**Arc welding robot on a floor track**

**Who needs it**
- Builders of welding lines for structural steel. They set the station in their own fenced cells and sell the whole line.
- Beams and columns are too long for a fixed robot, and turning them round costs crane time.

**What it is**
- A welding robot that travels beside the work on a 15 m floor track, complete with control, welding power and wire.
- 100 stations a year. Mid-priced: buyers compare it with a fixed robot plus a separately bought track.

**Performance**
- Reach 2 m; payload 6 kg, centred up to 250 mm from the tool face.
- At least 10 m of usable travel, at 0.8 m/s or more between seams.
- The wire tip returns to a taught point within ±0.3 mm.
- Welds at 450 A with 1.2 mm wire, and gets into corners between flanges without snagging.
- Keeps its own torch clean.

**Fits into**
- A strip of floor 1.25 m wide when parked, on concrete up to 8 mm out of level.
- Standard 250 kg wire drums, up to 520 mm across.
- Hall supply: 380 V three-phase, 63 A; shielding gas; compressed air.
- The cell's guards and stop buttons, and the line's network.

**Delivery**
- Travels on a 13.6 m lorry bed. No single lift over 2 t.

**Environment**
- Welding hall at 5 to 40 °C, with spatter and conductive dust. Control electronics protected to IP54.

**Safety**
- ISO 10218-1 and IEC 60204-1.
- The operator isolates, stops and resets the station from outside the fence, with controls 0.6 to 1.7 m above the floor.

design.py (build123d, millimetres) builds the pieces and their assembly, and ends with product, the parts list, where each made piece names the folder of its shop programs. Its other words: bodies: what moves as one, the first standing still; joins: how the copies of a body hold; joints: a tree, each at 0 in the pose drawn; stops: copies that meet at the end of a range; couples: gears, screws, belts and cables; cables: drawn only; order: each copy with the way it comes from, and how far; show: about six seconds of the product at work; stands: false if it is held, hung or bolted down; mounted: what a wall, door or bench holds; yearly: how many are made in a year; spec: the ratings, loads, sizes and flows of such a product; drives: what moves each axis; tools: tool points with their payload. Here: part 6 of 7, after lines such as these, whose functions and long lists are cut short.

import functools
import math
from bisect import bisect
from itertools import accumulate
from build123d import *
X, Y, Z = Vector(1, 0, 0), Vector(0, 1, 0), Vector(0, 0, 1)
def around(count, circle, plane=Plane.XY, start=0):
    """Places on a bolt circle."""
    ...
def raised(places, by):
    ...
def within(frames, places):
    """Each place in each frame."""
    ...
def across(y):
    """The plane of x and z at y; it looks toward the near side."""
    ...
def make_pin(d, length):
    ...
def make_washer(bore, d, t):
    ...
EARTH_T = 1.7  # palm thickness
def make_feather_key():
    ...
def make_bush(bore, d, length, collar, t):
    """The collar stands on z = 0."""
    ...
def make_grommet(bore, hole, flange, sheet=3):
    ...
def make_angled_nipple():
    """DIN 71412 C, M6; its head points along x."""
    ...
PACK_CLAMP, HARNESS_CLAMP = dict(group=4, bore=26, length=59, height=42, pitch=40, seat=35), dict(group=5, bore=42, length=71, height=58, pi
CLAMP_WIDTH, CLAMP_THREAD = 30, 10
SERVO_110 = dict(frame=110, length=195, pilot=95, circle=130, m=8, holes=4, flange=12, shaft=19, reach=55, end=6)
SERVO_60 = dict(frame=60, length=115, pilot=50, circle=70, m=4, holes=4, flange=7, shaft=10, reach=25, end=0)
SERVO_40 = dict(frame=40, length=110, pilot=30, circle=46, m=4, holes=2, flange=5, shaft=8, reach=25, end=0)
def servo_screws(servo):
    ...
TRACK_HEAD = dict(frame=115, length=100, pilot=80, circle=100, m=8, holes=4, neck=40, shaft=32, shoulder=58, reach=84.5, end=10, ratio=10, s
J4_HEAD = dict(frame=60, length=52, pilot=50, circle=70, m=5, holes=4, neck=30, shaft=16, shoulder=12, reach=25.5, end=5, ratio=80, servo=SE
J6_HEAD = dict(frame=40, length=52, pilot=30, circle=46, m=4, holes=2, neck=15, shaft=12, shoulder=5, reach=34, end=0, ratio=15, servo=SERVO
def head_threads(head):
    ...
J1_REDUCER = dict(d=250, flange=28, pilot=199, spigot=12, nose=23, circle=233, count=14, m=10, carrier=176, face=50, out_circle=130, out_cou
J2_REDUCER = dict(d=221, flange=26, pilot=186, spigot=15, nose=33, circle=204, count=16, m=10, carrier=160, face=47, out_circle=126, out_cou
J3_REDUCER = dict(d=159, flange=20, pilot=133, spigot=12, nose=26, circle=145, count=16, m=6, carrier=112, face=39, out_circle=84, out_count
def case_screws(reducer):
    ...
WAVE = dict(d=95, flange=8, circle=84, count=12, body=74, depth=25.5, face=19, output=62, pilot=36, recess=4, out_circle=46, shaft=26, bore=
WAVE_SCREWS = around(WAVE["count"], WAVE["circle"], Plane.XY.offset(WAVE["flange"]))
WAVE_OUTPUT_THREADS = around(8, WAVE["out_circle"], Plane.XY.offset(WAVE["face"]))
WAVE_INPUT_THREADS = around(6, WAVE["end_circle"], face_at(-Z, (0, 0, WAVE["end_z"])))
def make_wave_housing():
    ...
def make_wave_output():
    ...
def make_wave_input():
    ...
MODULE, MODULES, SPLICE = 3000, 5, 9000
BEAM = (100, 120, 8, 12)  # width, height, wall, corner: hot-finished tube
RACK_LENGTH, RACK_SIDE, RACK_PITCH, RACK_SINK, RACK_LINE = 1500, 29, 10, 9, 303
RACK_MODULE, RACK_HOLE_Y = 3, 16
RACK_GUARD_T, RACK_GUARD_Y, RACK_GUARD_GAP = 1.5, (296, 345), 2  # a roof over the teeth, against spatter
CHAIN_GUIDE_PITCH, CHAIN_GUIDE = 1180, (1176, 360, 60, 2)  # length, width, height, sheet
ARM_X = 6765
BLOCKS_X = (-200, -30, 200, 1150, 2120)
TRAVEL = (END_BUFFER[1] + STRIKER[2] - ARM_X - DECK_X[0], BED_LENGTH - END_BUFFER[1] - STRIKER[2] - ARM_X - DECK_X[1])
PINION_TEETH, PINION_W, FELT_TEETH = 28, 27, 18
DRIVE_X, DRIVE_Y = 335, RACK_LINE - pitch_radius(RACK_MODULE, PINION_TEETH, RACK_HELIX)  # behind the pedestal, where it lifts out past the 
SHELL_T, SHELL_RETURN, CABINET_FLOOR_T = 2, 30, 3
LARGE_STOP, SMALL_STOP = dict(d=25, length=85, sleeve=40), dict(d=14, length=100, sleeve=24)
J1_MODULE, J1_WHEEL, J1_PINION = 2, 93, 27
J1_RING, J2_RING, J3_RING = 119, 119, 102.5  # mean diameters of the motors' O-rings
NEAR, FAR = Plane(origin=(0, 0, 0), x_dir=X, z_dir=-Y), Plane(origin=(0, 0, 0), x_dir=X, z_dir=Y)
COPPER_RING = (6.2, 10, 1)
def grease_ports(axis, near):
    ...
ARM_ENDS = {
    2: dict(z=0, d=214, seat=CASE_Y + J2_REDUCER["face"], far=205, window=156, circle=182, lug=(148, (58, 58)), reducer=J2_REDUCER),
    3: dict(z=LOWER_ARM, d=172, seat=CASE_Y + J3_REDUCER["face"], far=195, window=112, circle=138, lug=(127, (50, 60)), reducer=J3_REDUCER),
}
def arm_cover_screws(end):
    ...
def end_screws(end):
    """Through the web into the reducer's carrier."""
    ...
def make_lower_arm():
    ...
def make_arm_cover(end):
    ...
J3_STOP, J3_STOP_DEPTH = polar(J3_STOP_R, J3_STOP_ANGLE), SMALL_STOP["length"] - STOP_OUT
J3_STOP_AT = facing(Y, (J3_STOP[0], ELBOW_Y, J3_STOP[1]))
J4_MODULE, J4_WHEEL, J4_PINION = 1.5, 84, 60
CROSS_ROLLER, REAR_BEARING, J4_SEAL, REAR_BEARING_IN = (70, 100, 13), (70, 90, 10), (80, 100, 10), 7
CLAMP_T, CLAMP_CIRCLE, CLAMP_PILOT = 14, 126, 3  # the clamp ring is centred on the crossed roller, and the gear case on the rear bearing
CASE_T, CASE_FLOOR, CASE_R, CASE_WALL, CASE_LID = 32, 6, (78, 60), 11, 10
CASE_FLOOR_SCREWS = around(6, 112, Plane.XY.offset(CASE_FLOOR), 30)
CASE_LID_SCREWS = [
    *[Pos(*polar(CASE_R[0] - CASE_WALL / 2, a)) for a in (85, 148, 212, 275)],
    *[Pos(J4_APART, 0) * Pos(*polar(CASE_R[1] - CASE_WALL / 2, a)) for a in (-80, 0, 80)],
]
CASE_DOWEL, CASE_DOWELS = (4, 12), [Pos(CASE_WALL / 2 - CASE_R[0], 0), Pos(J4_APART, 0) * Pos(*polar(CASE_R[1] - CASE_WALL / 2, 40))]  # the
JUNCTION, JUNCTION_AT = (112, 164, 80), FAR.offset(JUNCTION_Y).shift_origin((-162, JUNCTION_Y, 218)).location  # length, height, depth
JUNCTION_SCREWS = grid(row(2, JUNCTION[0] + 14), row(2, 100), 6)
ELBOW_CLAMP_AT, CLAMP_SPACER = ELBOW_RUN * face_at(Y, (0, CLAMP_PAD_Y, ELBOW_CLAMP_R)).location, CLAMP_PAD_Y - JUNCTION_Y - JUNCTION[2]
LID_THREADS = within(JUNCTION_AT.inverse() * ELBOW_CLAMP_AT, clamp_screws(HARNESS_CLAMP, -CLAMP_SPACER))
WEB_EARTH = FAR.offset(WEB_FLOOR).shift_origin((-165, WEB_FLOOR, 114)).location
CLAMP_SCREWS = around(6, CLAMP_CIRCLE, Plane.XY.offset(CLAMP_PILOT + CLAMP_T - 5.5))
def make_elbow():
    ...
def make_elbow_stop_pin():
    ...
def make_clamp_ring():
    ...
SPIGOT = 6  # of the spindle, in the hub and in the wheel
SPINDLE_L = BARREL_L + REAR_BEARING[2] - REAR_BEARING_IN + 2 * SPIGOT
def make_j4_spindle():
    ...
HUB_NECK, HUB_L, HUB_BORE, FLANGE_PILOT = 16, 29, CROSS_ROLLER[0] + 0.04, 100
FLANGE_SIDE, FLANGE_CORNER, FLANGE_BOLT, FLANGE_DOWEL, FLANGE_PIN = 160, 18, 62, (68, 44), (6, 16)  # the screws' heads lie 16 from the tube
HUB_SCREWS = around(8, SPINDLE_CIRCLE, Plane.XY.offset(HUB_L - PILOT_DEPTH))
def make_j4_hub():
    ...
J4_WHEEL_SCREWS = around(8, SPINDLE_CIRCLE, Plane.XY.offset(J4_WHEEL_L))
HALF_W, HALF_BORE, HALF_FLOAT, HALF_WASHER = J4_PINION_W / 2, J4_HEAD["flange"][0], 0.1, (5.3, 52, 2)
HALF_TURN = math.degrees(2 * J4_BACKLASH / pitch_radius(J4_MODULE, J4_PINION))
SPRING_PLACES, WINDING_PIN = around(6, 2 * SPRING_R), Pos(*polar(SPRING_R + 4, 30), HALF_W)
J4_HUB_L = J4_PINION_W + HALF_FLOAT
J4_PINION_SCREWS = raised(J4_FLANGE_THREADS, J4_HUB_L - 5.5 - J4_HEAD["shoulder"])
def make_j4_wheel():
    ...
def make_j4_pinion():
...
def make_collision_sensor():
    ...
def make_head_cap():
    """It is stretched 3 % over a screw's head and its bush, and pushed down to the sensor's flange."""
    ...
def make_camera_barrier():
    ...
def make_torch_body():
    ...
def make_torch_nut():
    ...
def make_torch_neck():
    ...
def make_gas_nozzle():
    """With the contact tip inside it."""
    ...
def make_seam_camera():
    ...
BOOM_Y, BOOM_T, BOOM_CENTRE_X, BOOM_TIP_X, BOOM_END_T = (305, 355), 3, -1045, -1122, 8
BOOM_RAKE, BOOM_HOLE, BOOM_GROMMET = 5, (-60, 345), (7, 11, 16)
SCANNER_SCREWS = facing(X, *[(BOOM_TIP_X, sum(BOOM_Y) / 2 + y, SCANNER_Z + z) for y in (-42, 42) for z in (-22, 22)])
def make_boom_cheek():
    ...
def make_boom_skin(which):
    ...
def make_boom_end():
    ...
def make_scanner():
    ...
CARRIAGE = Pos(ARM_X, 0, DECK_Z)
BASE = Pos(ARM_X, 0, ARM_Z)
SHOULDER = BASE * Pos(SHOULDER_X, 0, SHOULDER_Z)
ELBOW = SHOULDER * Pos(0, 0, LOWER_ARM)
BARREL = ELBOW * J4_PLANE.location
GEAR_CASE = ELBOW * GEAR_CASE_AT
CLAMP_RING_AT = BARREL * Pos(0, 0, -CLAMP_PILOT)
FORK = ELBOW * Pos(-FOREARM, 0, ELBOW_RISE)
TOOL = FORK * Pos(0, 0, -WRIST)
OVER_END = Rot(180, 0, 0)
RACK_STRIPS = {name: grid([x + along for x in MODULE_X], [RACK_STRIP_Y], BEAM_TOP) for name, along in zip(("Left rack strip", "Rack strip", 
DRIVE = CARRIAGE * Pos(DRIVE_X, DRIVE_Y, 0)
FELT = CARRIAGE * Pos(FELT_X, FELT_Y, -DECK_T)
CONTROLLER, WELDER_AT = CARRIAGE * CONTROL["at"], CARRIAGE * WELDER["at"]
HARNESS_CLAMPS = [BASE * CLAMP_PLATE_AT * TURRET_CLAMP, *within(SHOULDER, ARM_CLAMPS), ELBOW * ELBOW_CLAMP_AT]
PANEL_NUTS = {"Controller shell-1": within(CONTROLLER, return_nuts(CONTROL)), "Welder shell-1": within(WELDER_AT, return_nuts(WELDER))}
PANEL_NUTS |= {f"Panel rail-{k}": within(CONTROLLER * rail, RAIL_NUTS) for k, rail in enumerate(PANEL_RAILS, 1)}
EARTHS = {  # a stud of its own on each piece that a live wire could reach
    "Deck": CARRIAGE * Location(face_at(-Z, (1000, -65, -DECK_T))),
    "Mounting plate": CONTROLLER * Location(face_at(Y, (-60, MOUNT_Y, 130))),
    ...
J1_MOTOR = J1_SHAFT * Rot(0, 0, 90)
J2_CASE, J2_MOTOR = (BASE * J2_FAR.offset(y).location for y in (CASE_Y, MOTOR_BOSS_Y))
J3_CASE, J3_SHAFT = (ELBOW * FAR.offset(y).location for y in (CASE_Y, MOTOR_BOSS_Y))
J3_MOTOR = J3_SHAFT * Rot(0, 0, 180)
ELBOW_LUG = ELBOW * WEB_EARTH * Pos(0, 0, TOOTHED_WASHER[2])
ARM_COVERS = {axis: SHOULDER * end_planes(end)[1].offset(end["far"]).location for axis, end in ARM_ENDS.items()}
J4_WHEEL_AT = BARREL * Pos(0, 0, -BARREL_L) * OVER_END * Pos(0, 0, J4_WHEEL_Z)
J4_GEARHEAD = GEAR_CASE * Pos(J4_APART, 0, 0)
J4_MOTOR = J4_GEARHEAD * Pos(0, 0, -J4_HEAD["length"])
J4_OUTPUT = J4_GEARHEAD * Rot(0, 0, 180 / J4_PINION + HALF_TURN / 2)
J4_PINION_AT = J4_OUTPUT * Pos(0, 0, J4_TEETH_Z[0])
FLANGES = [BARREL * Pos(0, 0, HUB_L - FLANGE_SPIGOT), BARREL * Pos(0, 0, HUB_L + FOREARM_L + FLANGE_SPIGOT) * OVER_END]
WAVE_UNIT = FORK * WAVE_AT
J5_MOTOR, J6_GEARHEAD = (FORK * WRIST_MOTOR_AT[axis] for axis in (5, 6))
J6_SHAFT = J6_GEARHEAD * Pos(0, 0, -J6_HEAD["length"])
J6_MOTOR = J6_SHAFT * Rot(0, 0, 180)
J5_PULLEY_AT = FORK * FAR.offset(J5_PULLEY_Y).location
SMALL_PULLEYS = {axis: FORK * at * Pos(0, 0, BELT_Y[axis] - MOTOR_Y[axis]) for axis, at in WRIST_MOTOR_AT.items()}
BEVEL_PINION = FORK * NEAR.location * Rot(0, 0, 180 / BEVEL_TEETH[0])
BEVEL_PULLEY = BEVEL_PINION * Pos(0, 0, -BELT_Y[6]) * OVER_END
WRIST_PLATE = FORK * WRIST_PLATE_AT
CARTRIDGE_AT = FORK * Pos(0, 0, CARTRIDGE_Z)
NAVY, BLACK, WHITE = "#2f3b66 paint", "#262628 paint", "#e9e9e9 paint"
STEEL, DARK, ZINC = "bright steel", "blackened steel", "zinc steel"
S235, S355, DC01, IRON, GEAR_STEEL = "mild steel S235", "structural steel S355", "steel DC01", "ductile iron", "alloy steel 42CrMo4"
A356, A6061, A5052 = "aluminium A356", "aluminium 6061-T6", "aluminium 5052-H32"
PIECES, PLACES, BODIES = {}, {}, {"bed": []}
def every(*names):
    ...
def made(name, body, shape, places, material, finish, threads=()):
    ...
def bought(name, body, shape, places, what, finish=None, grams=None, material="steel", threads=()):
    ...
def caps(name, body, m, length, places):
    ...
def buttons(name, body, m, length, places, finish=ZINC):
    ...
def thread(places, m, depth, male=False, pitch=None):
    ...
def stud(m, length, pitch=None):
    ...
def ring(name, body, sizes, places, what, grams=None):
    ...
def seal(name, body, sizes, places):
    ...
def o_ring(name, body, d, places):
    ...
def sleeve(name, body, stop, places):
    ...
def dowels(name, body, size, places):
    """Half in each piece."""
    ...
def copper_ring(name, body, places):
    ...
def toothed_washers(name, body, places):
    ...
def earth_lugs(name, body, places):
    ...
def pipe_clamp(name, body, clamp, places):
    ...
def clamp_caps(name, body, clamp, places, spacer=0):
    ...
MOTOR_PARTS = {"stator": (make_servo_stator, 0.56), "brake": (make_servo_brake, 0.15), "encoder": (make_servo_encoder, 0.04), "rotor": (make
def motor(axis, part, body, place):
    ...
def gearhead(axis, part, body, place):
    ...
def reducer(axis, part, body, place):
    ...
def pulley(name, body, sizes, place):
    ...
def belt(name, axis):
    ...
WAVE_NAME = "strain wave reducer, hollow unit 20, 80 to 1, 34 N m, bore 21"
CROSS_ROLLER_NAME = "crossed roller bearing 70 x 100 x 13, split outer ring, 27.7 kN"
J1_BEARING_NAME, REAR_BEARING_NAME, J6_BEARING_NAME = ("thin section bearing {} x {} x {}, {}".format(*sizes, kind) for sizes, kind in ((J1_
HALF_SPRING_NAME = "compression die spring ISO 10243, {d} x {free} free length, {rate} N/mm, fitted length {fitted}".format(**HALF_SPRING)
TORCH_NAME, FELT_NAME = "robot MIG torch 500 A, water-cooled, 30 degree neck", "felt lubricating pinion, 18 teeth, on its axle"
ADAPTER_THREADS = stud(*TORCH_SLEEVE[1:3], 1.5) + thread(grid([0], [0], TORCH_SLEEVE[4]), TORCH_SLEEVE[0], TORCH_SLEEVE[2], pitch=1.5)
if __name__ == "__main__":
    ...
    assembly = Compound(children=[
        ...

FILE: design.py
        *made("Boom cheek", "turret", make_boom_cheek(), [BASE * across(y).location for y in (BOOM_Y[0] + BOOM_T, BOOM_Y[1])], A5052, WHITE),  # Boom cheek
        *bought("Boom grommet", "turret", make_grommet(*BOOM_GROMMET), BASE * across(BOOM_Y[0] + BOOM_T).location * Pos(BOOM_HOLE), "open grommet, 7 bore, for an 11 hole", "black rubber", 1, "rubber"),  # Boom grommet
        *made("Boom outer skin", "turret", make_boom_skin("outer"), BASE * across(BOOM_Y[1] - BOOM_T).location, A5052, WHITE),  # Boom outer skin
        *made("Boom inner skin", "turret", make_boom_skin("inner"), BASE * across(BOOM_Y[1] - BOOM_T).location, A5052, WHITE),  # Boom inner skin
        *made("Boom end", "turret", make_boom_end(), BASE, A5052, WHITE),  # Boom end
        *bought("Scanner", "turret", make_scanner(), BASE, "line-scan laser camera 24 V 15 W, Ethernet", WHITE, 1900, "aluminium", thread(raised(SCANNER_SCREWS, -BOOM_END_T), 6, 14)),  # Scanner
        *caps("Scanner screw", "turret", 6, 20, within(BASE, SCANNER_SCREWS)),  # Scanner screw

        *made("Lower arm", "lower arm", make_lower_arm(), SHOULDER, IRON, WHITE),  # Lower arm
        *caps("Lower arm screw", "lower arm", 10, 40, within(SHOULDER, end_screws(ARM_ENDS[2]) + end_screws(ARM_ENDS[3]))),  # Lower arm screw
        *made("Shoulder cover", "lower arm", make_arm_cover(ARM_ENDS[2]), ARM_COVERS[2], A5052, WHITE),  # Shoulder cover
        *made("Elbow cover", "lower arm", make_arm_cover(ARM_ENDS[3]), ARM_COVERS[3], A5052, WHITE),  # Elbow cover
        *buttons("Arm cover screw", "lower arm", 5, 10, [screw for axis, end in ARM_ENDS.items() for screw in within(ARM_COVERS[axis], arm_cover_screws(end))]),  # Arm cover screw
        *pipe_clamp("Harness clamp", ["turret", "lower arm", "lower arm", "elbow"], HARNESS_CLAMP, HARNESS_CLAMPS),  # Harness clamp
        *clamp_caps("Harness clamp screw", ["turret"] * 2 + ["lower arm"] * 4, HARNESS_CLAMP, HARNESS_CLAMPS[:3]),  # Harness clamp screw
        *reducer(3, "carrier", "lower arm", J3_CASE),  # Axis 3 reducer carrier
        *reducer(3, "case", "elbow", J3_CASE),  # Axis 3 reducer case
        *reducer(3, "input", "axis 3 rotor", J3_CASE),  # Axis 3 reducer input
        *caps("Axis 3 case screw", "elbow", 6, 30, within(J3_CASE, case_screws(J3_REDUCER))),  # Axis 3 case screw
        *made("Elbow", "elbow", make_elbow(), ELBOW, A356, WHITE),  # Elbow
        *motor(3, "stator", "elbow", J3_MOTOR),  # Axis 3 stator
        *motor(3, "brake", "elbow", J3_MOTOR),  # Axis 3 brake
        *motor(3, "encoder", "elbow", J3_MOTOR),  # Axis 3 encoder
        *motor(3, "rotor", "axis 3 rotor", J3_SHAFT),  # Axis 3 rotor
        *o_ring("Axis 3 O-ring", "elbow", J3_RING, J3_MOTOR * OVER_END),  # Axis 3 O-ring
        *caps("Axis 3 motor screw", "elbow", 8, 25, within(J3_MOTOR, servo_screws(SERVO_110))),  # Axis 3 motor screw
        *bought("Elbow nipple", "elbow", make_angled_nipple(), ELBOW * Location(Plane(grease_ports(3, NEAR)[0].position, X.rotate(Axis.Y, -30), -Y)), "grease nipple DIN 71412 C M6, angled 90 degrees", ZINC, 8, threads=stud(6, 5.5)),  # Elbow nipple
        *copper_ring("Axis 3 drain ring", "elbow", within(ELBOW, grease_ports(3, NEAR)[1:])),  # Axis 3 drain ring
        *buttons("Axis 3 drain plug", "elbow", 6, 10, within(ELBOW, raised(grease_ports(3, NEAR)[1:], COPPER_RING[2]))),  # Axis 3 drain plug
        *made("Elbow stop pin", "elbow", make_elbow_stop_pin(), within(ELBOW, raised(J3_STOP_AT, -J3_STOP_DEPTH)), GEAR_STEEL, DARK),  # Elbow stop pin
        *sleeve("Axis 3 buffer", "elbow", SMALL_STOP, within(ELBOW, J3_STOP_AT)),  # Axis 3 buffer
        *bought("Wire feeder", "elbow", make_wire_feeder(), ELBOW * FEEDER_AT, "four-roll robot wire feeder 42 V 100 W with gas valve", WHITE, 4200, "aluminium"),  # Wire feeder
        *bought("Junction box", "elbow", make_junction_box(), ELBOW * JUNCTION_AT, "harness junction box with seven keyed sockets and their plugs, 250 V 30 A, IP65, die-cast", WHITE, 1100, "aluminium", thread(LID_THREADS, 6, CLAMP_THREAD + 2)),  # Junction box
        *caps("Junction screw", "elbow", 6, 16, within(ELBOW * JUNCTION_AT, JUNCTION_SCREWS)),  # Junction screw
        *made("Clamp spacer", "elbow", make_clamp_spacer(), ELBOW * ELBOW_CLAMP_AT, A6061, WHITE),  # Clamp spacer
        *clamp_caps("Elbow clamp screw", "elbow", HARNESS_CLAMP, ELBOW * ELBOW_CLAMP_AT, CLAMP_SPACER),  # Elbow clamp screw
        *toothed_washers("Elbow earth washer", "elbow", ELBOW * WEB_EARTH),  # Elbow earth washer
        *earth_lugs("Elbow earth lug", "elbow", ELBOW_LUG),  # Elbow earth lug
        *caps("Elbow earth screw", "elbow", 6, 12, ELBOW_LUG * Pos(0, 0, EARTH_T)),  # Elbow earth screw
        *caps("Feeder screw", "elbow", 6, 12, within(ELBOW * FEEDER_AT, FEEDER_SCREWS)),  # Feeder screw
        *ring("Axis 4 bearing outer", "elbow", CROSS_ROLLER, BARREL * Pos(0, 0, -CROSS_ROLLER[2]), CROSS_ROLLER_NAME, 200),  # Axis 4 bearing outer
        *ring("Axis 4 bearing inner", "forearm", CROSS_ROLLER, BARREL * Pos(0, 0, -CROSS_ROLLER[2]), CROSS_ROLLER_NAME, 150),  # Axis 4 bearing inner
        *ring("Rear bearing outer", "elbow", REAR_BEARING, GEAR_CASE * Pos(0, 0, -REAR_BEARING_IN), REAR_BEARING_NAME, 75),  # Rear bearing outer
        *ring("Rear bearing inner", "forearm", REAR_BEARING, GEAR_CASE * Pos(0, 0, -REAR_BEARING_IN), REAR_BEARING_NAME, 60),  # Rear bearing inner
        *made("Clamp ring", "elbow", make_clamp_ring(), CLAMP_RING_AT, A6061, WHITE),  # Clamp ring
        *caps("Clamp ring screw", "elbow", 5, 25, within(CLAMP_RING_AT, CLAMP_SCREWS)),  # Clamp ring screw
        *seal("Axis 4 seal", "elbow", J4_SEAL, [BARREL * Pos(0, 0, CLAMP_T) * OVER_END, ELBOW * GEAR_LID_AT * Pos(0, 0, CASE_LID) * OVER_END]),  # Axis 4 seal
        *made("Gear case", "elbow", make_gear_case(), GEAR_CASE, A6061, WHITE),  # Gear case
        *caps("Gear case screw", "elbow", 5, 16, within(GEAR_CASE, CASE_FLOOR_SCREWS)),  # Gear case screw
        *dowels("Gear lid dowel", "elbow", CASE_DOWEL, within(ELBOW * GEAR_LID_AT, CASE_DOWELS)),  # Gear lid dowel
        *made("Gear lid", "elbow", make_gear_lid(), ELBOW * GEAR_LID_AT, A6061, WHITE),  # Gear lid
        *caps("Gear lid screw", "elbow", 5, 20, within(ELBOW * GEAR_LID_AT, raised(CASE_LID_SCREWS, CASE_LID))),  # Gear lid screw
        *made("Harness bracket", "elbow", make_harness_bracket(), ELBOW, S235, WHITE),  # Harness bracket
        *caps("Bracket screw", "elbow", 5, 16, within(ELBOW, BRACKET_SCREWS)),  # Bracket screw
        *gearhead(4, "case", "elbow", J4_GEARHEAD),  # Axis 4 gearbox case
        *gearhead(4, "output", "axis 4 pinion", J4_OUTPUT),  # Axis 4 gearbox output
        *gearhead(4, "input", "axis 4 rotor", J4_GEARHEAD),  # Axis 4 gearbox input
        *caps("Axis 4 gearbox screw", "elbow", 5, 16, within(GEAR_CASE, J4_HEAD_SCREWS)),  # Axis 4 gearbox screw
        *motor(4, "stator", "elbow", J4_MOTOR),  # Axis 4 stator
        *motor(4, "brake", "elbow", J4_MOTOR),  # Axis 4 brake
        *motor(4, "encoder", "elbow", J4_MOTOR),  # Axis 4 encoder
        *motor(4, "rotor", "axis 4 rotor", J4_MOTOR),  # Axis 4 rotor
        *caps("Axis 4 motor screw", "elbow", 4, 16, within(J4_MOTOR, servo_screws(SERVO_60))),  # Axis 4 motor screw
        *made("Axis 4 pinion", "axis 4 pinion", make_j4_pinion(), J4_PINION_AT, GEAR_STEEL, STEEL),  # Axis 4 pinion
        *made("Pinion half", "axis 4 pinion", make_pinion_half(), J4_PINION_AT * Pos(0, 0, HALF_W) * Rot(0, 0, -HALF_TURN), GEAR_STEEL, STEEL),  # Pinion half
        *bought("Pinion spring", "axis 4 pinion", make_half_spring(), within(J4_PINION_AT, raised(SPRING_PLACES, HALF_W)), HALF_SPRING_NAME, "red paint", 6, "spring steel"),  # Pinion spring
        *caps("Pinion flange screw", "axis 4 pinion", 5, 16, within(J4_PINION_AT, J4_PINION_SCREWS)),  # Pinion flange screw
        *bought("Axis 4 pinion washer", "axis 4 pinion", make_washer(*HALF_WASHER), J4_PINION_AT * Pos(0, 0, J4_HUB_L), "shaft end washer {} x {} x {}".format(*HALF_WASHER), DARK, 33),  # Axis 4 pinion washer
        *buttons("Axis 4 pinion screw", "axis 4 pinion", 5, 12, J4_PINION_AT * Pos(0, 0, J4_HUB_L + HALF_WASHER[2])),  # Axis 4 pinion screw

        *made("Axis 4 spindle", "forearm", make_j4_spindle(), BARREL * Pos(0, 0, SPIGOT - SPINDLE_L), "steel C45", STEEL),  # Axis 4 spindle
        *made("Axis 4 wheel", "forearm", make_j4_wheel(), J4_WHEEL_AT, GEAR_STEEL, STEEL),  # Axis 4 wheel
        *caps("Axis 4 wheel screw", "forearm", 5, 45, within(J4_WHEEL_AT, J4_WHEEL_SCREWS)),  # Axis 4 wheel screw
        *made("Axis 4 hub", "forearm", make_j4_hub(), BARREL, "steel C45", WHITE),  # Axis 4 hub
        *caps("Axis 4 hub screw", "forearm", 5, 30, within(BARREL, HUB_SCREWS)),  # Axis 4 hub screw
        *made("Forearm flange", "forearm", make_forearm_flange(), FLANGES, A6061, WHITE),  # Forearm flange
        *made("Forearm tube", "forearm", make_forearm_tube(), BARREL * Pos(0, 0, HUB_L + FLANGE_T - FLANGE_REGISTER), A6061, WHITE),  # Forearm tube
        *caps("Forearm screw", "forearm", 8, 25, within(FLANGES, FLANGE_SCREWS)),  # Forearm screw
        *dowels("Forearm dowel", "forearm", FLANGE_PIN, within(FLANGES, [Pos(*FLANGE_DOWEL, FLANGE_SPIGOT)])),  # Forearm dowel
        *made("Fork", "forearm", make_fork(), FORK, A356, WHITE),  # Fork
        *made("Fork collar", "forearm", make_fork_collar(), FORK * FORK_COLLAR_AT, "acetal (POM)", "black plastic"),  # Fork collar
        *buttons("Hump plug", "forearm", 10, 10, within(FORK, HUMP_PLUG), DARK),  # Hump plug
        *bought("Fork plug", "forearm", make_set_screw(8, 8), within(FORK, FORK_THREADS), "ISO4026 M8x8", ZINC),  # Fork plug
        *bought("Lead seal", "forearm", make_washer(10, FORK_DUCT[2], 7), FORK * Pos(*FORK_DUCT[:2], HUMP_LOW - 0.5), "sealing insert 16 x 7 for four 4 mm leads", "black rubber", 2, "rubber"),  # Lead seal
        *made("Fork cover", "forearm", make_fork_cover(), FORK, A5052, WHITE),  # Fork cover
        *buttons("Fork cover screw", "forearm", 4, 10, within(FORK, fork_cover_screws(FORK_RIM + FORK_COVER_T) + SHAFT_CAP_SCREWS)),  # Fork cover screw
        *bought("Fork cover dowel", "forearm", make_pin(*COVER_DOWEL), within(FORK, fork_dowels(FORK_RIM + FORK_COVER_T - COVER_DOWEL[1])), "ISO2338 {}x{}".format(*COVER_DOWEL)),  # Fork cover dowel
        *made("Shaft cap", "forearm", make_shaft_cap(), FORK * SHAFT_CAP_AT, A6061, WHITE),  # Shaft cap
        *made("Motor plate", "forearm", make_motor_plate(), [J5_MOTOR, J6_GEARHEAD], S235, DARK),  # Motor plate
        *bought("Motor plate washer", "forearm", make_washer(*M5_WASHER), within([J5_MOTOR, J6_GEARHEAD], MOTOR_PLATE_SCREWS), "ISO7089 M5", ZINC),  # Motor plate washer
        *caps("Motor plate screw", "forearm", 5, 12, within([J5_MOTOR, J6_GEARHEAD], raised(MOTOR_PLATE_SCREWS, M5_WASHER[2]))),  # Motor plate screw
        *motor(5, "stator", "forearm", J5_MOTOR),  # Axis 5 stator
        *motor(5, "brake", "forearm", J5_MOTOR),  # Axis 5 brake
        *motor(5, "encoder", "forearm", J5_MOTOR),  # Axis 5 encoder
        *motor(5, "rotor", "axis 5 rotor", J5_MOTOR),  # Axis 5 rotor
        *caps("Axis 5 motor screw", "forearm", 4, 10, within(J5_MOTOR, servo_screws(SERVO_40))),  # Axis 5 motor screw
        *pulley("Axis 5 motor pulley", "axis 5 rotor", MOTOR_PULLEYS[5], SMALL_PULLEYS[5]),  # Axis 5 motor pulley
        *bought("Axis 5 set screw", "axis 5 rotor", make_set_screw(4, 6), within(SMALL_PULLEYS[5], pulley_screws(**MOTOR_PULLEYS[5])), "ISO4026 M4x6"),  # Axis 5 set screw
        *belt("Axis 5 belt", 5),  # Axis 5 belt
        *bought("Axis 5 reducer housing", "forearm", make_wave_housing(), WAVE_UNIT, WAVE_NAME, STEEL, 938),  # Axis 5 reducer housing
        *bought("Axis 5 reducer output", "wrist", make_wave_output(), WAVE_UNIT, WAVE_NAME, STEEL, 276, threads=thread(WAVE_OUTPUT_THREADS, 4, 6)),  # Axis 5 reducer output
        *bought("Axis 5 reducer input", "axis 5 input", make_wave_input(), WAVE_UNIT, WAVE_NAME, STEEL, 120, threads=thread(WAVE_INPUT_THREADS, 3, 4.5)),  # Axis 5 reducer input
        *caps("Axis 5 reducer screw", "forearm", 3, 16, within(WAVE_UNIT, WAVE_SCREWS)),  # Axis 5 reducer screw
        *made("Axis 5 pulley", "axis 5 input", make_j5_pulley(), J5_PULLEY_AT, A6061, "aluminium"),  # Axis 5 pulley
        *caps("Axis 5 pulley screw", "axis 5 input", 3, 12, within(J5_PULLEY_AT, J5_PULLEY_SCREWS)),  # Axis 5 pulley screw
        *ring("Pulley bearing outer", "forearm", SHAFT_BEARING, FORK * SHAFT_CAP_AT, "BEARING 6000"),  # Pulley bearing outer
        *ring("Pulley bearing inner", "bevel pinion", SHAFT_BEARING, FORK * SHAFT_CAP_AT, "BEARING 6000"),  # Pulley bearing inner
        *gearhead(6, "case", "forearm", J6_GEARHEAD),  # Axis 6 gearbox case
        *gearhead(6, "output", "axis 6 pulley", J6_GEARHEAD),  # Axis 6 gearbox output

        *gearhead(6, "input", "axis 6 rotor", J6_GEARHEAD),  # Axis 6 gearbox input
        *caps("Axis 6 gearbox screw", "forearm", 4, 12, within(J6_GEARHEAD, raised(head_threads(J6_HEAD), MOTOR_PLATE_T))),  # Axis 6 gearbox screw
        *motor(6, "stator", "forearm", J6_MOTOR),  # Axis 6 stator
        *motor(6, "brake", "forearm", J6_MOTOR),  # Axis 6 brake
        *motor(6, "encoder", "forearm", J6_MOTOR),  # Axis 6 encoder
        *motor(6, "rotor", "axis 6 rotor", J6_SHAFT),  # Axis 6 rotor
        *caps("Axis 6 motor screw", "forearm", 4, 12, within(J6_MOTOR, servo_screws(SERVO_40))),  # Axis 6 motor screw
        *pulley("Axis 6 motor pulley", "axis 6 pulley", MOTOR_PULLEYS[6], SMALL_PULLEYS[6]),  # Axis 6 motor pulley
        *bought("Axis 6 set screw", "axis 6 pulley", make_set_screw(4, 6), within(SMALL_PULLEYS[6], pulley_screws(**MOTOR_PULLEYS[6])), "ISO4026 M4x6"),  # Axis 6 set screw
        *belt("Axis 6 belt", 6),  # Axis 6 belt
        *bought("Pinion spacer", "bevel pinion", make_washer(*PINION_SPACER), FORK * SHAFT_CAP_AT * OVER_END, "spacer ring {} x {} x {}".format(*PINION_SPACER), STEEL, 0.9),  # Pinion spacer
        *bought("Bevel key", "bevel pinion", make_feather_key(), BEVEL_PINION * BEVEL_KEYWAY.location, "parallel key DIN6885 A 3 x 3 x 18, steel C45", STEEL, 1.2, "steel C45"),  # Bevel key
        *pulley("Bevel pulley", "bevel pinion", LARGE_PULLEY, BEVEL_PULLEY),  # Bevel pulley
        *bought("Bevel set screw", "bevel pinion", make_set_screw(4, 6), within(BEVEL_PULLEY, pulley_screws(**LARGE_PULLEY)), "ISO4026 M4x6"),  # Bevel set screw
        *bought("Bevel pinion", "bevel pinion", make_bevel_pinion(), BEVEL_PINION, "bevel pinion shaft, module 1.5, 20 teeth, hardened, lapped with its wheel", STEEL, 128),  # Bevel pinion
        *bought("Pinion shim", "bevel pinion", make_washer(*PINION_SHIM), WRIST_PLATE * OVER_END, "shim ring 10 x 14, picked in steps of 0.02 to set the mesh", STEEL, 0.3),  # Pinion shim

        *made("Wrist plate", "wrist", make_wrist_plate(), WRIST_PLATE, A6061, WHITE),  # Wrist plate
        *caps("Wrist output screw", "wrist", 4, 12, within(WRIST_PLATE, WRIST_WAVE_SCREWS)),  # Wrist output screw
        *ring("Pinion bearing outer", "wrist", HUB_BEARING, WRIST_PLATE, "BEARING 6000"),  # Pinion bearing outer
        *ring("Pinion bearing inner", "bevel pinion", HUB_BEARING, WRIST_PLATE, "BEARING 6000"),  # Pinion bearing inner
        *made("Bearing keeper", "wrist", make_washer(*KEEPER), WRIST_PLATE * OVER_END, "stainless steel 304", "stainless steel"),  # Bearing keeper
        *made("Wrist housing", "wrist", make_wrist_housing(), FORK, A356, WHITE),  # Wrist housing
        *seal("Liner seal", "wrist", LINER_SEAL, FORK * Pos(0, 0, ROOF_Z + LINER_SEAL[2]) * OVER_END),  # Liner seal
        *caps("Wrist housing screw", "wrist", 5, 16, within(WRIST_PLATE, WRIST_PLATE_SCREWS)),  # Wrist housing screw
        *dowels("Wrist dowel", "wrist", WRIST_DOWEL, within(WRIST_PLATE, WRIST_DOWELS)),  # Wrist dowel
        *made("Mesh shim", "wrist", make_mesh_shim(), FORK * Pos(0, 0, WRIST_Z[0]) * OVER_END, "stainless steel 304", "stainless steel"),  # Mesh shim
        *made("Bearing cartridge", "wrist", make_cartridge(), CARTRIDGE_AT, "steel C45", WHITE),  # Bearing cartridge
        *caps("Cartridge screw", "wrist", 4, 12, within(CARTRIDGE_AT, CARTRIDGE_SCREWS)),  # Cartridge screw
        *ring("Axis 6 bearing outer", "wrist", J6_BEARING, [FORK * Pos(0, 0, z) for z in J6_BEARING_Z], J6_BEARING_NAME, 70),  # Axis 6 bearing outer
        *ring("Axis 6 bearing inner", "flange", J6_BEARING, [FORK * Pos(0, 0, z) for z in J6_BEARING_Z], J6_BEARING_NAME, 55),  # Axis 6 bearing inner
        *seal("Axis 6 seal", "wrist", J6_SEAL, CARTRIDGE_AT),  # Axis 6 seal
        *made("Tool flange", "flange", make_j6_spindle(), TOOL, GEAR_STEEL, STEEL),  # Tool flange
        *bought("Bevel wheel", "flange", make_bevel_wheel(), FORK, "bevel ring gear, module 1.5, 60 teeth, hardened, lapped with its pinion", STEEL, 480),  # Bevel wheel
        *bought("Preload shim", "flange", make_washer(*J6_SHIM), FORK * Pos(0, 0, J6_WHEEL_Z), "shim ring 65 x 71, picked in steps of 0.02 to preload the bearings", STEEL, 2),  # Preload shim
        *made("Cable liner", "flange", make_cable_liner(), FORK * Pos(0, 0, LINER_Z), "stainless steel 304", "stainless steel"),  # Cable liner
        *caps("Bevel wheel screw", "flange", 3, 20, within(FORK, around(6, J6_CIRCLE, Plane.XY.offset(J6_WHEEL_TOP)))),  # Bevel wheel screw
        *bought("Tool dowel", "flange", make_pin(4, 14), within(TOOL, raised(TOOL_DOWEL, -6)), "ISO2338 4x14"),  # Tool dowel
        *made("Torch insulator", "flange", make_insulator(), TOOL, "phenolic laminate", "light grey plastic"),  # Torch insulator
        *bought("Collision sensor", "flange", make_collision_sensor(), TOOL, "torch collision sensor, hollow, 24 V", "aluminium", 700, "aluminium", thread([SLEEVE_SEAT], TORCH_SLEEVE[1], TORCH_SLEEVE[2], pitch=1.5)),  # Collision sensor
        *bought("Insulating bush", "flange", make_bush(*TORCH_BUSH), within(TOOL, TORCH_SCREWS), "insulating shoulder bush for M4, glass-filled PPS", "black plastic", 1, "PPS-GF40"),  # Insulating bush
        *caps("Torch screw", "flange", 4, 25, within(TOOL, raised(TORCH_SCREWS, TORCH_BUSH[4]))),  # Torch screw
        *bought("Head cap", "flange", make_head_cap(), within(TOOL, TORCH_SCREWS), "push-on insulating cap for an M4 cap screw, silicone", "black rubber", 0.5, "silicone"),  # Head cap
        *bought("Torch sleeve", "flange", make_bush(*TORCH_SLEEVE), TOOL * SLEEVE_SEAT, "insulating torch adapter M36 to M28, glass-filled PPS", "light grey plastic", 90, "PPS-GF40", ADAPTER_THREADS),  # Torch sleeve
        *bought("Torch body", "flange", make_torch_body(), TOOL, TORCH_NAME, "grey steel", 600, "brass", thread([TORCH_SEAT], TORCH_SLEEVE[0], TORCH_SLEEVE[2], True, 1.5)),  # Torch body
        *bought("Torch nut", "flange", make_torch_nut(), TOOL, TORCH_NAME, "black plastic", 220, "PA6"),  # Torch nut
        *bought("Torch neck", "flange", make_torch_neck(), TOOL, TORCH_NAME, "#6e6e70 paint", 420, "brass"),  # Torch neck
        *bought("Gas nozzle", "flange", make_gas_nozzle(), TOOL * NOZZLE_AT, TORCH_NAME, "copper", 150, "copper"),  # Gas nozzle
        *bought("Seam camera", "flange", make_seam_camera(), TOOL, "laser seam camera 24 V 8 W, Ethernet, with spatter shield", "aluminium", 420, "aluminium", thread(raised(SEAM_CAMERA_SCREWS, -INSULATOR_T), 4, 10)),  # Seam camera
        *buttons("Seam camera screw", "flange", 4, 16, within(TOOL, SEAM_CAMERA_SCREWS)),  # Seam camera screw
        *made("Camera barrier", "flange", make_camera_barrier(), TOOL * BARRIER_AT, "phenolic laminate", "light grey plastic"),  # Camera barrier
    ])


# ---------------------------------------------------------------- joints


def listed(vector):
    return [round(v, 4) + 0.0 for v in vector]


def way_of(place):
    return (place * Pos(0, 0, 1)).position - place.position


def hinge(name, on, moves, place, axis, span=None):
    return {"name": name, "type": "hinge", "on": on, "moves": moves, "at": listed(place.position), "axis": listed(axis)} | ({"range": list(span)} if span else {})


def spinner(body, on, place, axis):
    return hinge(body, on, body, place, axis)


def geared(follows, drive, ratio, *between, unit=False):
    return {"follows": follows, "drive": drive, "ratio": ratio, "between": [f"{name}-1" for name in between]} | ({"unit": True} if unit else {})


def belted(follows, drive, wheel, driver, belt):
    return {"follows": follows, "drive": drive, "between": [f"{wheel}-1", f"{driver}-1"], "belt": f"{belt}-1"}


def driven(axis, rated, peak, speed):
    return {"joint": f"axis {axis}", "by": [f"Axis {axis} stator-1", f"Axis {axis} rotor-1"], "rated": rated, "peak": peak, "speed": speed, "brake": True}


MESHED_RACK = f"Rack-{round((ARM_X + DRIVE_X) / RACK_LENGTH)}"
# Axis 7's range runs from buffer to buffer, 12.37 m; the controller keeps it between the overtravel switches, 11.5 m.
JOINTS = [
    {"name": "axis 7", "type": "slide", "on": "bed", "moves": "carriage", "at": listed(CARRIAGE.position), "axis": listed(X), "range": list(TRAVEL)},
    hinge("axis 1", "carriage", "turret", BASE, Z, (-167, 167)),
    hinge("axis 2", "turret", "lower arm", SHOULDER, -Y, (-85, 90)),
    hinge("axis 3", "lower arm", "elbow", ELBOW, Y, (-80, 150)),
    hinge("axis 4", "elbow", "forearm", BARREL, -X, (-190, 190)),
    hinge("axis 5", "forearm", "wrist", FORK, Y, (-40, 195)),
    hinge("axis 6", "wrist", "flange", TOOL, -Z, (-210, 210)),
    spinner("track pinion", "carriage", DRIVE, Z),
    spinner("axis 7 rotor", "carriage", DRIVE, Z),
    spinner("felt pinion", "carriage", FELT, Z),
    spinner("centre gear", "turret", BASE, Z),
    spinner("axis 1 rotor", "turret", J1_MOTOR, Z),
    spinner("axis 2 rotor", "turret", J2_MOTOR, -Y),
    spinner("axis 3 rotor", "elbow", J3_MOTOR, Y),
    spinner("axis 4 pinion", "elbow", J4_GEARHEAD, -X),
    spinner("axis 4 rotor", "elbow", J4_GEARHEAD, -X),
    spinner("axis 5 input", "forearm", FORK, Y),
    spinner("axis 5 rotor", "forearm", J5_MOTOR, Y),
    spinner("bevel pinion", "wrist", FORK, Y),
    spinner("axis 6 pulley", "forearm", J6_GEARHEAD, Y),
    spinner("axis 6 rotor", "forearm", J6_GEARHEAD, Y),
]
# The bevel pinion also turns with axis 5, and the motor of axis 6 makes up for that; its couple follows axis 6 alone
COUPLES = [
    {"follows": "track pinion", "drive": "axis 7", "ratio": 360 / (PINION_TEETH * RACK_PITCH), "between": ["Track pinion-1", MESHED_RACK]},
    {"follows": "felt pinion", "drive": "axis 7", "ratio": 360 / (FELT_TEETH * RACK_PITCH), "between": ["Felt pinion-1", MESHED_RACK]},
    geared("axis 7 rotor", "track pinion", TRACK_HEAD["ratio"], "Axis 7 gearbox input", "Axis 7 gearbox output", unit=True),
    geared("centre gear", "axis 1", -J1_REDUCER["ratio"], "Axis 1 reducer input", "Axis 1 reducer carrier", unit=True),
    geared("axis 1 rotor", "centre gear", -J1_WHEEL / J1_PINION, "Axis 1 pinion", "Centre gear"),
    geared("axis 2 rotor", "axis 2", J2_REDUCER["ratio"], "Axis 2 reducer input", "Axis 2 reducer carrier", unit=True),
    geared("axis 3 rotor", "axis 3", -J3_REDUCER["ratio"], "Axis 3 reducer input", "Axis 3 reducer carrier", unit=True),
    geared("axis 4 pinion", "axis 4", -J4_WHEEL / J4_PINION, "Axis 4 pinion", "Axis 4 wheel"),
    geared("axis 4 rotor", "axis 4 pinion", -J4_HEAD["ratio"], "Axis 4 gearbox input", "Axis 4 gearbox output", unit=True),
    geared("axis 5 input", "axis 5", -WAVE["ratio"], "Axis 5 reducer input", "Axis 5 reducer output", unit=True),
    belted("axis 5 rotor", "axis 5 input", "Axis 5 motor pulley", "Axis 5 pulley", "Axis 5 belt"),
    geared("bevel pinion", "axis 6", -BEVEL_TEETH[1] / BEVEL_TEETH[0], "Bevel pinion", "Bevel wheel"),
    belted("axis 6 pulley", "bevel pinion", "Axis 6 motor pulley", "Bevel pulley", "Axis 6 belt"),
    geared("axis 6 rotor", "axis 6 pulley", J6_HEAD["ratio"], "Axis 6 gearbox input", "Axis 6 gearbox output", unit=True),
]
# Each the lesser of what the motor gives through its gearing and what the reducer or, on axis 6, key and belt bear.
DRIVES = [driven(7, 1600, 4500, 1000), driven(1, 900, 2400, 159), driven(2, 1225, 3060, 159), driven(3, 412, 1030, 169), driven(4, 37, 60, 280), driven(5, 26, 74, 240), driven(6, 14, 32, 483) | {"with": "axis 5"}]

# ---------------------------------------------------------------- joins


def joined(kind, name, *others):
    """Each copy of the first to each copy of the others."""
    return [[a, b, kind] for a in every(name) for b in every(*others)]


def seams(name, other, reach_x, reach_y=math.inf):
    """Welds between those copies along the bed that lie within reach of each other, and in one section."""
    spots = lambda piece: zip(every(piece), [place.position for place in PLACES.get(piece, [])])
    section = lambda p: p.X > SPLICE
    return [[a, b, "weld"] for a, p in spots(name) for b, q in spots(other) if (name != other or a < b) and abs(p.X - q.X) <= reach_x and abs(p.Y - q.Y) <= reach_y and section(p) == section(q)]


def nuts_in(sheet):
    sheets = [name for name, places in PANEL_NUTS.items() for _ in places]
    return [nut for nut, name in zip(every("Panel nut"), sheets) if name == sheet]


STRIPS = ("Rail strip", "Middle rail strip", *RACK_STRIPS)
JOINS = [
    *seams("Bed beam", "Sleeper", MODULE / 2),
    *seams("Bed beam", "Bed beam", MODULE, 1),
    *seams("Trough floor", "Sleeper", MODULE / 2),
    *seams("Chain guide", "Trough floor", (MODULE + CHAIN_GUIDE[0]) / 2 - 100),
    *seams("Chain anchor", "Chain guide", CHAIN_GUIDE[0] / 2),
    *[[dowel, f"{'Left' if k % 4 < 2 else 'Right'} rack strip-{k // 4 + 1}", "press"] for k, dowel in enumerate(every("Rack dowel"))],
    *joined("weld", "Stand post", "Stand foot", "Stand board"),
    *joined("press", "Post plug", "Stand post"),
    *joined("rests", "Teach pendant", "Pendant holder"),
    *joined("weld", "Deck", "Striker", "Block pad", "Master pad"),
    *[seam for name in STRIPS for seam in seams(name, "Bed beam", MODULE / 2, BEAM[0])],
    *[[f"Splice lug-{2 * k + side + 1}", f"Bed beam-{MODULES * side + module}", "weld"] for k, module in enumerate((1, 3, 4, 5)) for side in (0, 1)],
    *[[f"Splice dowel-{side + 1}", f"Splice lug-{side + 3}", "press"] for side in (0, 1)],
    *joined("weld", "Pedestal column", "Pedestal foot", "Pedestal top", "Cleaner arm"),
    *joined("weld", "Cleaner post", "Cleaner arm", "Cleaner gusset", "Cleaner shelf"),
    *joined("weld", "Cleaner gusset", "Cleaner arm"),
    *joined("weld", "Tray floor", "Cross tube", "Far rim", "Front rim", "Tray skirt", "Drum ring"),
    *joined("rests", "Wire drum", "Tray floor"),
    *joined("rests", "Drum hood", "Wire drum"),
    *joined("weld", "Mast", "Mast foot"),
    *joined("weld", "Jib", "Mast pin"),
    *joined("press", "Jib plug", "Jib"),
    *joined("weld", "Controller shell", "Controller floor", "Controller lid", "Mounting plate"),
    *joined("weld", "Welder shell", "Welder floor", "Welder lid"),
    *[[f"Panel rail-{k}", f"Controller {name}-1", "weld"] for k, edge in enumerate(("floor", "lid"), 1) for name in ("shell", edge)],
    *[[nut, sheet, "press"] for sheet in PANEL_NUTS for nut in nuts_in(sheet)],
    *joined("press", "Unit nut", "Mounting plate"),
    *joined("press", "Hatch nut", "Controller panel"),
    *joined("weld", "Air baffle", "Welder shell"),
    *joined("weld", "Panel baffle", "Welder panel"),
    *[[f"{name} cable entry-1", f"{name} floor-1", "press"] for name in ("Controller", "Welder")],
    *[[f"{name}-1", f"Earth stud-{k}", "weld"] for k, name in enumerate(EARTHS, 1)],
    *joined("weld", "Bed earth stud", "Right end panel"),
    *joined("press", "Base dowel", "Pedestal top"),
    *joined("press", "Cable tube", "Base", "Tube liner"),
    *joined("press", "Turret", "Axis 1 seal"),
    *joined("glue", "Stop pin", "Turret"),  # with retaining compound, as are the next and the cable liner
    *joined("glue", "Elbow stop pin", "Elbow"),
    *[[pin, pad, "press"] for pin, pad in zip(every("Stop pin", "Elbow stop pin"), every("Axis 1 buffer", "Axis 2 buffer", "Axis 3 buffer"))],
    *joined("press", "Gear lid dowel", "Gear case"),
    *joined("press", "Wrist dowel", "Wrist housing"),
    *[[f"Forearm dowel-{k}", f"Forearm flange-{k}", "press"] for k in (1, 2)],
    *joined("press", "Lead seal", "Fork"),
    *joined("press", "Liner seal", "Wrist housing"),
    *joined("glue", "Cable liner", "Bevel wheel"),
    *joined("press", "Centre bearing inner", "Centre gear"),
    *joined("weld", "Boom cheek", "Boom outer skin", "Boom inner skin", "Boom foot", "Boom end"),
    *joined("weld", "Clamp plate", "Boom foot"),
    ["Axis 4 seal-1", "Clamp ring-1", "press"],
    ["Axis 4 seal-2", "Gear lid-1", "press"],
    *joined("weld", "Forearm tube", "Forearm flange"),
    *joined("press", "Fork", "Fork cover dowel", "Fork collar"),
    *joined("snap", "Fork collar", "Fork"),
    *joined("press", "Bevel pinion", "Pinion bearing inner", "Pulley bearing inner"),
    *joined("press", "Bearing cartridge", "Axis 6 seal"),
    *joined("press", "Tool dowel", "Tool flange"),
    *[[cap, head, "press"] for cap, head in zip(every("Head cap"), every("Torch screw"))],
    *joined("glue", "Camera barrier", "Seam camera"),
]

# ---------------------------------------------------------------- order of assembly


def put(what, way=None, travel=0):
    """One step; what: names of pieces (all their copies), copies or groups."""
    names = [what] if isinstance(what, str) else what
    step = {"put": [copy for name in names for copy in every(name) or [name]]}
    return [step | {"from": listed(way), "travel": travel} if way else step]


def each(copies, way=None, travel=0):
    """Copies that touch each other, one after the other."""
    return [step for copy in copies for step in put(copy, way, travel)]


def screw(*names, travel=None, only=slice(None)):
    """Screws, nuts and plugs, each along its own axis."""
    steps = []
    for name in names:
        ways = {}
        for copy, place in list(zip(every(name), PLACES.get(name, [])))[only]:
            ways.setdefault(tuple(listed(way_of(place))), []).append(copy)
        length = PIECES.get(name, {}).get("bought", "").partition("ISO")[2].partition("x")[2]
        steps += [step for way, copies in ways.items() for step in put(copies, Vector(way), travel or int(length or 25) + 5)]
    return steps


def aside(group, *steps):
    return [{"group": group, "steps": [step for part in steps for step in part]}]


def earthed(name, travel=20):
    """The stud of that piece, with its washer, lug and nut."""
    k = list(EARTHS).index(name) + 1
    return each([f"Earth {part}-{k}" for part in ("stud", "washer", "lug", "nut")], way_of(EARTHS[name]), travel)


def shell_nuts(shell, way):
    return [{"put": nuts_in(f"{shell}-1"), "path": [listed(way * 10), listed(Z * 950)]}]


def past_returns(*names):
    """In by the controller's open side, then sideways to their places behind its returns."""
    middle = CONTROLLER.position.X
    sides = {side: [copy for name in names for copy, place in zip(every(name), PLACES.get(name, [])) if (place.position.X > middle) == (side > 0)] for side in (-1, 1)}
    return [{"put": copies, "path": [listed(Y * 190), listed(-X * side * SHELL_RETURN), listed(Y * 250)]} for side, copies in sides.items() if copies]


def parts(axis, unit):
    kinds = {"motor": list(MOTOR_PARTS), "gearbox": ["gearbox case", "gearbox output", "gearbox input"], "reducer": ["reducer case", "reducer carrier", "reducer input"]}
    return [f"Axis {axis} {kind}" for kind in kinds[unit]]


def rings(name, k=1):
    return [f"{name} outer-{k}", f"{name} inner-{k}"]


def bed_section(group, long):
    """Welded on its sleepers."""
    of = lambda name, turn=0: [copy for copy, place in zip(every(name), PLACES.get(name, [])) if (place.position.X + turn < SPLICE) == long]
    lugs = every("Splice lug")[:4] if long else every("Splice lug")[4:]
    return aside(
        group,
        put(of("Sleeper")),
        each(of("Bed beam"), Z, 200),
        put(of("Trough floor"), Z, 200),
        put(of("Chain guide"), Z, 200),
        put("Chain anchor", Z, 200) * long,
        put([copy for name in STRIPS for copy in of(name)], Z, 50),
        put(lugs, Z, 200),
    )


KEY_WAY = way_of(BEVEL_PULLEY * Rot(0, 90, 0))
UNDER_GUARD = RACK_LINE + RACK_MODULE + 1 - RACK_GUARD_Y[0]
ORDER = [
    *put("Anchor stud"),
    *put("Floor pad", Z, 80),
    *bed_section("long section", True),
    *put("@long section", Z, 300),
    *bed_section("short section", False),
    *put("@short section", Z, 300),
    *put("Splice dowel", -X, 45),
    *screw("Splice bolt", "Splice nut"),
    *aside("jacks", put("Jack bolt"), put("Jack nut", -Z, 60)),
    *put("@jacks", Z, 65),
    *aside("stand", put("Stand foot"), put("Stand post", Z, 50), put("Stand board", X, 30), put("Post plug", Z, 30)),
    *put("@stand", Z, 80),
    *screw("Anchor nut", travel=65),
    *each(every("Short rail", "Rail", "Middle rail", "Half rack", "Rack"), Z, 60),
    *screw("Rail screw", "Rack screw", "Rack dowel"),
    *put("Rack guard", Z, 60),
    *screw("Rack guard screw"),
    *put(["Chain fixed end", "Chain moving end"], Z, 250),
    *screw("Chain anchor screw"),
    *aside(
        "deck",
        put("Deck"),
        put("Striker", Z, 80),
        put(["Block pad", "Master pad"], -Z, 20),
        put(["Felt axle", "Felt pinion"], -Z, 30),
        put(["Switch flag", "Chain tow", "Pinion guard"], -Z, 80),
        screw("Hanger screw"),
        put("Deck grommet", Z, 40),
        put("Deck clamp", -Z, 30),
        screw("Deck clamp screw"),
        earthed("Deck"),
    ),
    *[step for k, x in enumerate(BLOCKS_X[::-1]) for step in put(every("Guide block")[::-1][2 * k : 2 * k + 2], -X, ARM_X + x + 100)],
    {"put": ["@deck"], "path": [listed(-Y * UNDER_GUARD), listed(Z * 200)]},  # down beside the rack's guard, then against the far blocks
    *screw("Block screw", "Chain tow screw"),
    *aside(
        "track drive",
        put(parts(7, "gearbox")),
        put("Drive plate", -Z, 100),
        screw("Axis 7 gearbox screw"),
        put("Track pinion", -Z, 40),
        put("Track pinion washer", -Z, 20),
        screw("Track pinion screw"),
    ),
    {"put": ["@track drive"], "path": [listed(-Y * UNDER_GUARD), listed(Z * 120)]},  # down beside the rack, then into mesh
    *screw("Drive plate washer", "Drive plate screw"),
    *put("Mesh adjuster", Z, 40),
    *screw("Adjuster screw", "Draw screw"),
    *put(parts(7, "motor"), Z, 80),
    *screw("Axis 7 motor screw"),
    *put("Pump bracket", Z, 50),
    *screw("Pump bracket screw"),
    *put("Oil pump", Z, 200),
    *screw("Pump screw"),
    *put("Left end panel", -X, 50),
    *put("Right end panel", X, 50),
    *screw("End bolt", "End nut", "End buffer", "Mains gland", "Service gland", "Bed earth stud", "Bed earth washer", "Bed earth nut"),
    *put(["Isolator", "Stop station", "Pendant holder"], X, 40),
    *screw("Station screw", travel=100),
    *put("Teach pendant", Z, 80),
    *put("Overtravel switch", Z, 250),
    *screw("Switch screw", travel=250),
    *[step for notch, name in ((0, "Side cover"), (-1, "Left notched cover"), (1, "Right notched cover")) for copy in every(name) for step in put(copy, Z, 300)],
    *put("Foot hood", Z, 150),
    *screw("Hood screw", "Cover screw"),
    *aside(
        "pedestal",
        put("Pedestal foot"),
        put("Pedestal column", Z, 50),
        put("Pedestal top", Z, 50),
        put("Cleaner arm", -X, 150),
        put("Cleaner post", -X, 50),
        put("Cleaner gusset", Y, 60),
        put("Cleaner shelf", Z, 50),
        put("Base dowel", Z, 30),
    ),
    *put("@pedestal", Z, 500),
    *screw("Pedestal screw"),
    *put("Torch cleaner", Z, 60),
    *screw("Cleaner screw"),
    *aside(
        "input side",
        put(parts(1, "reducer")),
        put("Centre gear", Z, 30),
        screw("Centre gear screw"),
        put(rings("Centre bearing"), Z, 20),
    ),
    *aside(
        "turret",
        put("Turret"),
        put("Axis 1 seal", -Z, 110),
        screw("Stop pin", "Axis 1 buffer", "Axis 2 buffer", travel=80),
        put("@input side", -Z, 120),
        screw("Axis 1 case screw"),
    ),
    *aside(
        "connectors",
        put("Connector plate"),
        put("Grease elbow-2", Z, 30),
        screw("Axis 1 drain cap"),
        screw("Battery board standoff", only=slice(4)),
        put("Battery board-1", Z, 20),
        screw("Battery board screw", only=slice(4)),
        screw("Base connector", "Motor connector", travel=40),
        put(["Motor clip", "Signal clip"], Z, 40),
        screw("Clip screw", travel=40, only=slice(2)),
    ),
    *aside("cable tube", put("Cable tube"), put("Tube liner-1", -Z, 100), put("Tube liner-2", Z, 100)),
    *aside(
        "foot",
        put("Base"),
        screw("Service socket", travel=40),
        put("@cable tube", -Z, 240),
        put("@turret", Z, 200),
        put("Grease elbow-1", -Z, 80),
        screw("Axis 1 carrier screw", travel=80),
        put("@connectors", -Z, 40),
        screw("Connector plate screw"),
    ),
    *put("@foot", Z, 100),
    *each(every("Base screw"), Z, 60),
    *screw("Turret nipple", "Axis 1 vent plug", "Axis 2 drain ring", "Axis 2 drain plug"),
    *aside("axis 1 motor", put(parts(1, "motor")), put("Axis 1 pinion", -Z, 60), put("Axis 1 pinion washer", -Z, 20), screw("Axis 1 pinion screw")),
    *put("Axis 1 O-ring", Z, 120),
    *put("@axis 1 motor", Z, 200),
    *screw("Axis 1 motor screw", "Clip post", "Well clip", "Turret cable entry", "Entry screw"),
    *screw("Clip screw", only=slice(2, None)),
    *put(parts(2, "reducer"), Y, 130),
    *screw("Axis 2 case screw"),
    *put("Axis 2 O-ring", -Y, 20),
    *put(parts(2, "motor"), -Y, 80),
    *screw("Axis 2 motor screw"),
    *put("Lower arm", Y, 100),
    *screw("Lower arm screw", travel=130, only=slice(J2_REDUCER["out_count"])),
    *aside("spindle", put("Axis 4 spindle"), put(rings("Axis 4 bearing"), -X, 30)),
    *aside("clamp ring", put("Clamp ring"), put("Axis 4 seal-1", -X, 20)),
    *aside(
        "gear case",
        put(parts(4, "gearbox")),
        put(parts(4, "motor"), -X, 40),
        screw("Axis 4 motor screw"),
        put("Gear case", X, 40),
        screw("Axis 4 gearbox screw", travel=45),
        put("Axis 4 pinion", X, 30),
        screw("Pinion flange screw"),
        put("Pinion spring", X, 20),
        screw("Pinion half", "Axis 4 pinion washer", "Axis 4 pinion screw"),
        put("Gear lid dowel", X, 20),
    ),
    *aside("gear lid", put("Gear lid"), put("Axis 4 seal-2", X, 20)),
    *aside(
        "elbow",
        put("Elbow"),
        put(parts(3, "reducer"), Y, 120),
        screw("Axis 3 case screw"),
        screw("Elbow stop pin", "Axis 3 buffer", travel=80),
        put("@spindle", -X, 200),
        put("@clamp ring", -X, 30),
        screw("Clamp ring screw"),
        put("Axis 4 hub", -X, 40),
        screw("Axis 4 hub screw"),
        put(rings("Rear bearing"), X, 30),
        put("@gear case", X, 220),
        screw("Gear case screw", travel=45),
        put("Axis 4 wheel", X, 50),
        screw("Axis 4 wheel screw"),
        put("@gear lid", X, 30),
        screw("Gear lid screw"),
        put("Harness bracket", X, 30),
        screw("Bracket screw", "Elbow nipple", "Axis 3 drain ring", "Axis 3 drain plug"),
        put("Axis 3 O-ring", -Y, 20),
        put(parts(3, "motor"), -Y, 80),
        screw("Axis 3 motor screw"),
        screw("Elbow earth washer", "Elbow earth lug", "Elbow earth screw", travel=100),
        put("Junction box", Y, 40),
        put("Wire feeder", Z, 60),
        screw("Junction screw", "Feeder screw", "Clamp spacer"),
        put("Harness clamp-4", Y, 20),
        screw("Elbow clamp screw"),
    ),
    {"put": ["@elbow"], "path": [listed(-Y * 45), listed(Z * 400)]},
    *screw("Lower arm screw", travel=130, only=slice(J2_REDUCER["out_count"], None)),
    *put(["Shoulder cover", "Elbow cover", "Harness clamp-2", "Harness clamp-3"], Y, 20),
    *screw("Arm cover screw"),
    *screw("Harness clamp screw", only=slice(2, None)),
    *aside("tube", put("Forearm tube"), put("Forearm flange-1", X, 20), put("Forearm flange-2", -X, 20), put("Forearm dowel-1", X, 20), put("Forearm dowel-2", -X, 20)),
    *put("@tube", -X, 30),
    *aside(
        "axis 5 motor",
        put(parts(5, "motor")),
        put("Motor plate-1", Y, 40),
        screw("Axis 5 motor screw"),
        put("Axis 5 motor pulley", Y, 30),
        screw("Axis 5 set screw"),
    ),
    *aside(
        "axis 6 motor",
        put(parts(6, "gearbox")),
        put(parts(6, "motor"), -Y, 40),
        screw("Axis 6 motor screw"),
        put("Motor plate-2", Y, 50),
        screw("Axis 6 gearbox screw"),
        put("Axis 6 motor pulley", Y, 30),
        screw("Axis 6 set screw"),
    ),
    *aside("pinion", put("Bevel pinion"), put("Bearing keeper", Y, 120), put("Pinion shim", Y, 120), put(rings("Pinion bearing"), Y, 120)),
    *aside("fork cover", put("Fork cover"), put("Shaft cap", Y, 20), screw("Fork cover screw", only=slice(-len(SHAFT_CAP_SCREWS), None))),
    *aside(
        "cartridge",
        put("Bearing cartridge"),
        put(rings("Axis 6 bearing"), -Z, 40),
        put(rings("Axis 6 bearing", 2), Z, 20),
        put("Axis 6 seal", -Z, 20),
        put("Tool flange", -Z, 80),
        put("Preload shim", Z, 20),
        put("Bevel wheel", Z, 20),
        screw("Bevel wheel screw"),
        put("Cable liner", Z, 30),
        put("Tool dowel", -Z, 20),
        put("Mesh shim", Z, 90),
    ),
    *aside("wrist housing", put("Wrist housing"), put("Liner seal", -Z, 90), put("Wrist dowel", Y, 20)),
    *aside(
        "wrist",
        put("Fork"),
        put("Fork collar", -X, 25),
        screw("Fork plug"),
        put("Lead seal", -Z, 20),
        put(["Axis 5 reducer housing", "Axis 5 reducer output", "Axis 5 reducer input"], -Y, 70),
        screw("Axis 5 reducer screw"),
        put("Wrist plate", -Y, 20),
        screw("Wrist output screw"),
        put("Axis 5 pulley", Y, 50),
        screw("Axis 5 pulley screw", travel=40),
        put("@pinion", -Y, 120),
        put("@wrist housing", -Y, 40),
        screw("Wrist housing screw"),
        put("@cartridge", -Z, 90),
        screw("Cartridge screw"),
        put("@axis 5 motor", Y, 180),
        put("@axis 6 motor", Y, 220),
        screw("Motor plate washer", "Motor plate screw", travel=55),
        [{"put": ["Axis 5 belt-1"], "in_place": "wound"}],  # each endless belt is laid over its pulleys with the motor slid in, then tightened
        [{"put": ["Bevel key-1"], "path": [listed(KEY_WAY * 5), listed(Y * 30)]}],
        put("Bevel pulley", Y, 30),
        [{"put": [copy], "path": [listed(way_of(place) * 25), listed(Y * 30)]} for copy, place in zip(every("Bevel set screw"), PLACES.get("Bevel set screw", []))],
        [{"put": ["Axis 6 belt-1"], "in_place": "wound"}],
        put("Pinion spacer", Y, 30),
        put(rings("Pulley bearing"), Y, 20),
        put("Fork cover dowel", Y, 20),
        put("@fork cover", Y, 20),
        screw("Fork cover screw", only=slice(-len(SHAFT_CAP_SCREWS))),
        screw("Hump plug"),
    ),
    *put("@wrist", -X, 30),
    *each(every("Forearm screw")[:4], -X, 30),
    *each(every("Forearm screw")[4:], X, 30),
    *aside("insulator", put("Torch insulator"), put("Seam camera", -Z, 20), screw("Seam camera screw"), put("Camera barrier", -X, 20)),
    *put("@insulator", -Z, 20),
    *put("Collision sensor", -Z, 150),
    *screw("Insulating bush", "Torch screw", "Head cap", "Torch sleeve", travel=100),
    *put(["Torch body", "Torch nut", "Torch neck", "Gas nozzle"], -Z, 130),
    *aside(
        "boom",
        put("Boom cheek-1"),
        put(["Boom outer skin", "Boom inner skin"], Y, 30),
        put("Boom cheek-2", Y, 30),
        put("Boom foot", -Z, 30),
        put(["Boom end", "Clamp plate"], -X, 30),
        put("Harness clamp-1", -X, 20),
        screw("Harness clamp screw", only=slice(2)),
        put("Boom grommet", -Y, 15),
        put("Scanner", -X, 30),
        screw("Scanner screw"),
    ),
    *put("@boom", Y, 100),
    *screw("Boom screw"),
    *aside("tray", put("Cross tube"), put("Tray floor", Z, 30), put("Far rim", Z, 30), put("Front rim", Z, 100), put("Tray skirt", Z, 180), put("Drum ring", Z, 100)),
    *put("@tray", Z, 250),
    *screw("Cross tube screw", travel=160),
    *aside("mast", put("Mast foot"), put("Mast", Z, 30)),
    *put("@mast", Z, 120),
    *screw("Mast washer", "Mast screw"),
    *aside("jib", put("Mast pin"), put("Jib", Z, 100), screw("Jib plug")),
    *put("@jib", Z, 150),
    *screw("Mast pin screw"),
    *aside("mounting plate", put("Mounting plate"), screw("Unit nut"), earthed("Mounting plate")),
    *aside("controller shell", put("Controller shell"), shell_nuts("Controller shell", -Y)),
    *aside("welder shell", put("Welder shell"), shell_nuts("Welder shell", -X), earthed("Welder shell", 260)),
    *[step for rail in every("Panel rail") for step in aside(rail.lower(), put(rail), put(nuts_in(rail), -Y, 10))],
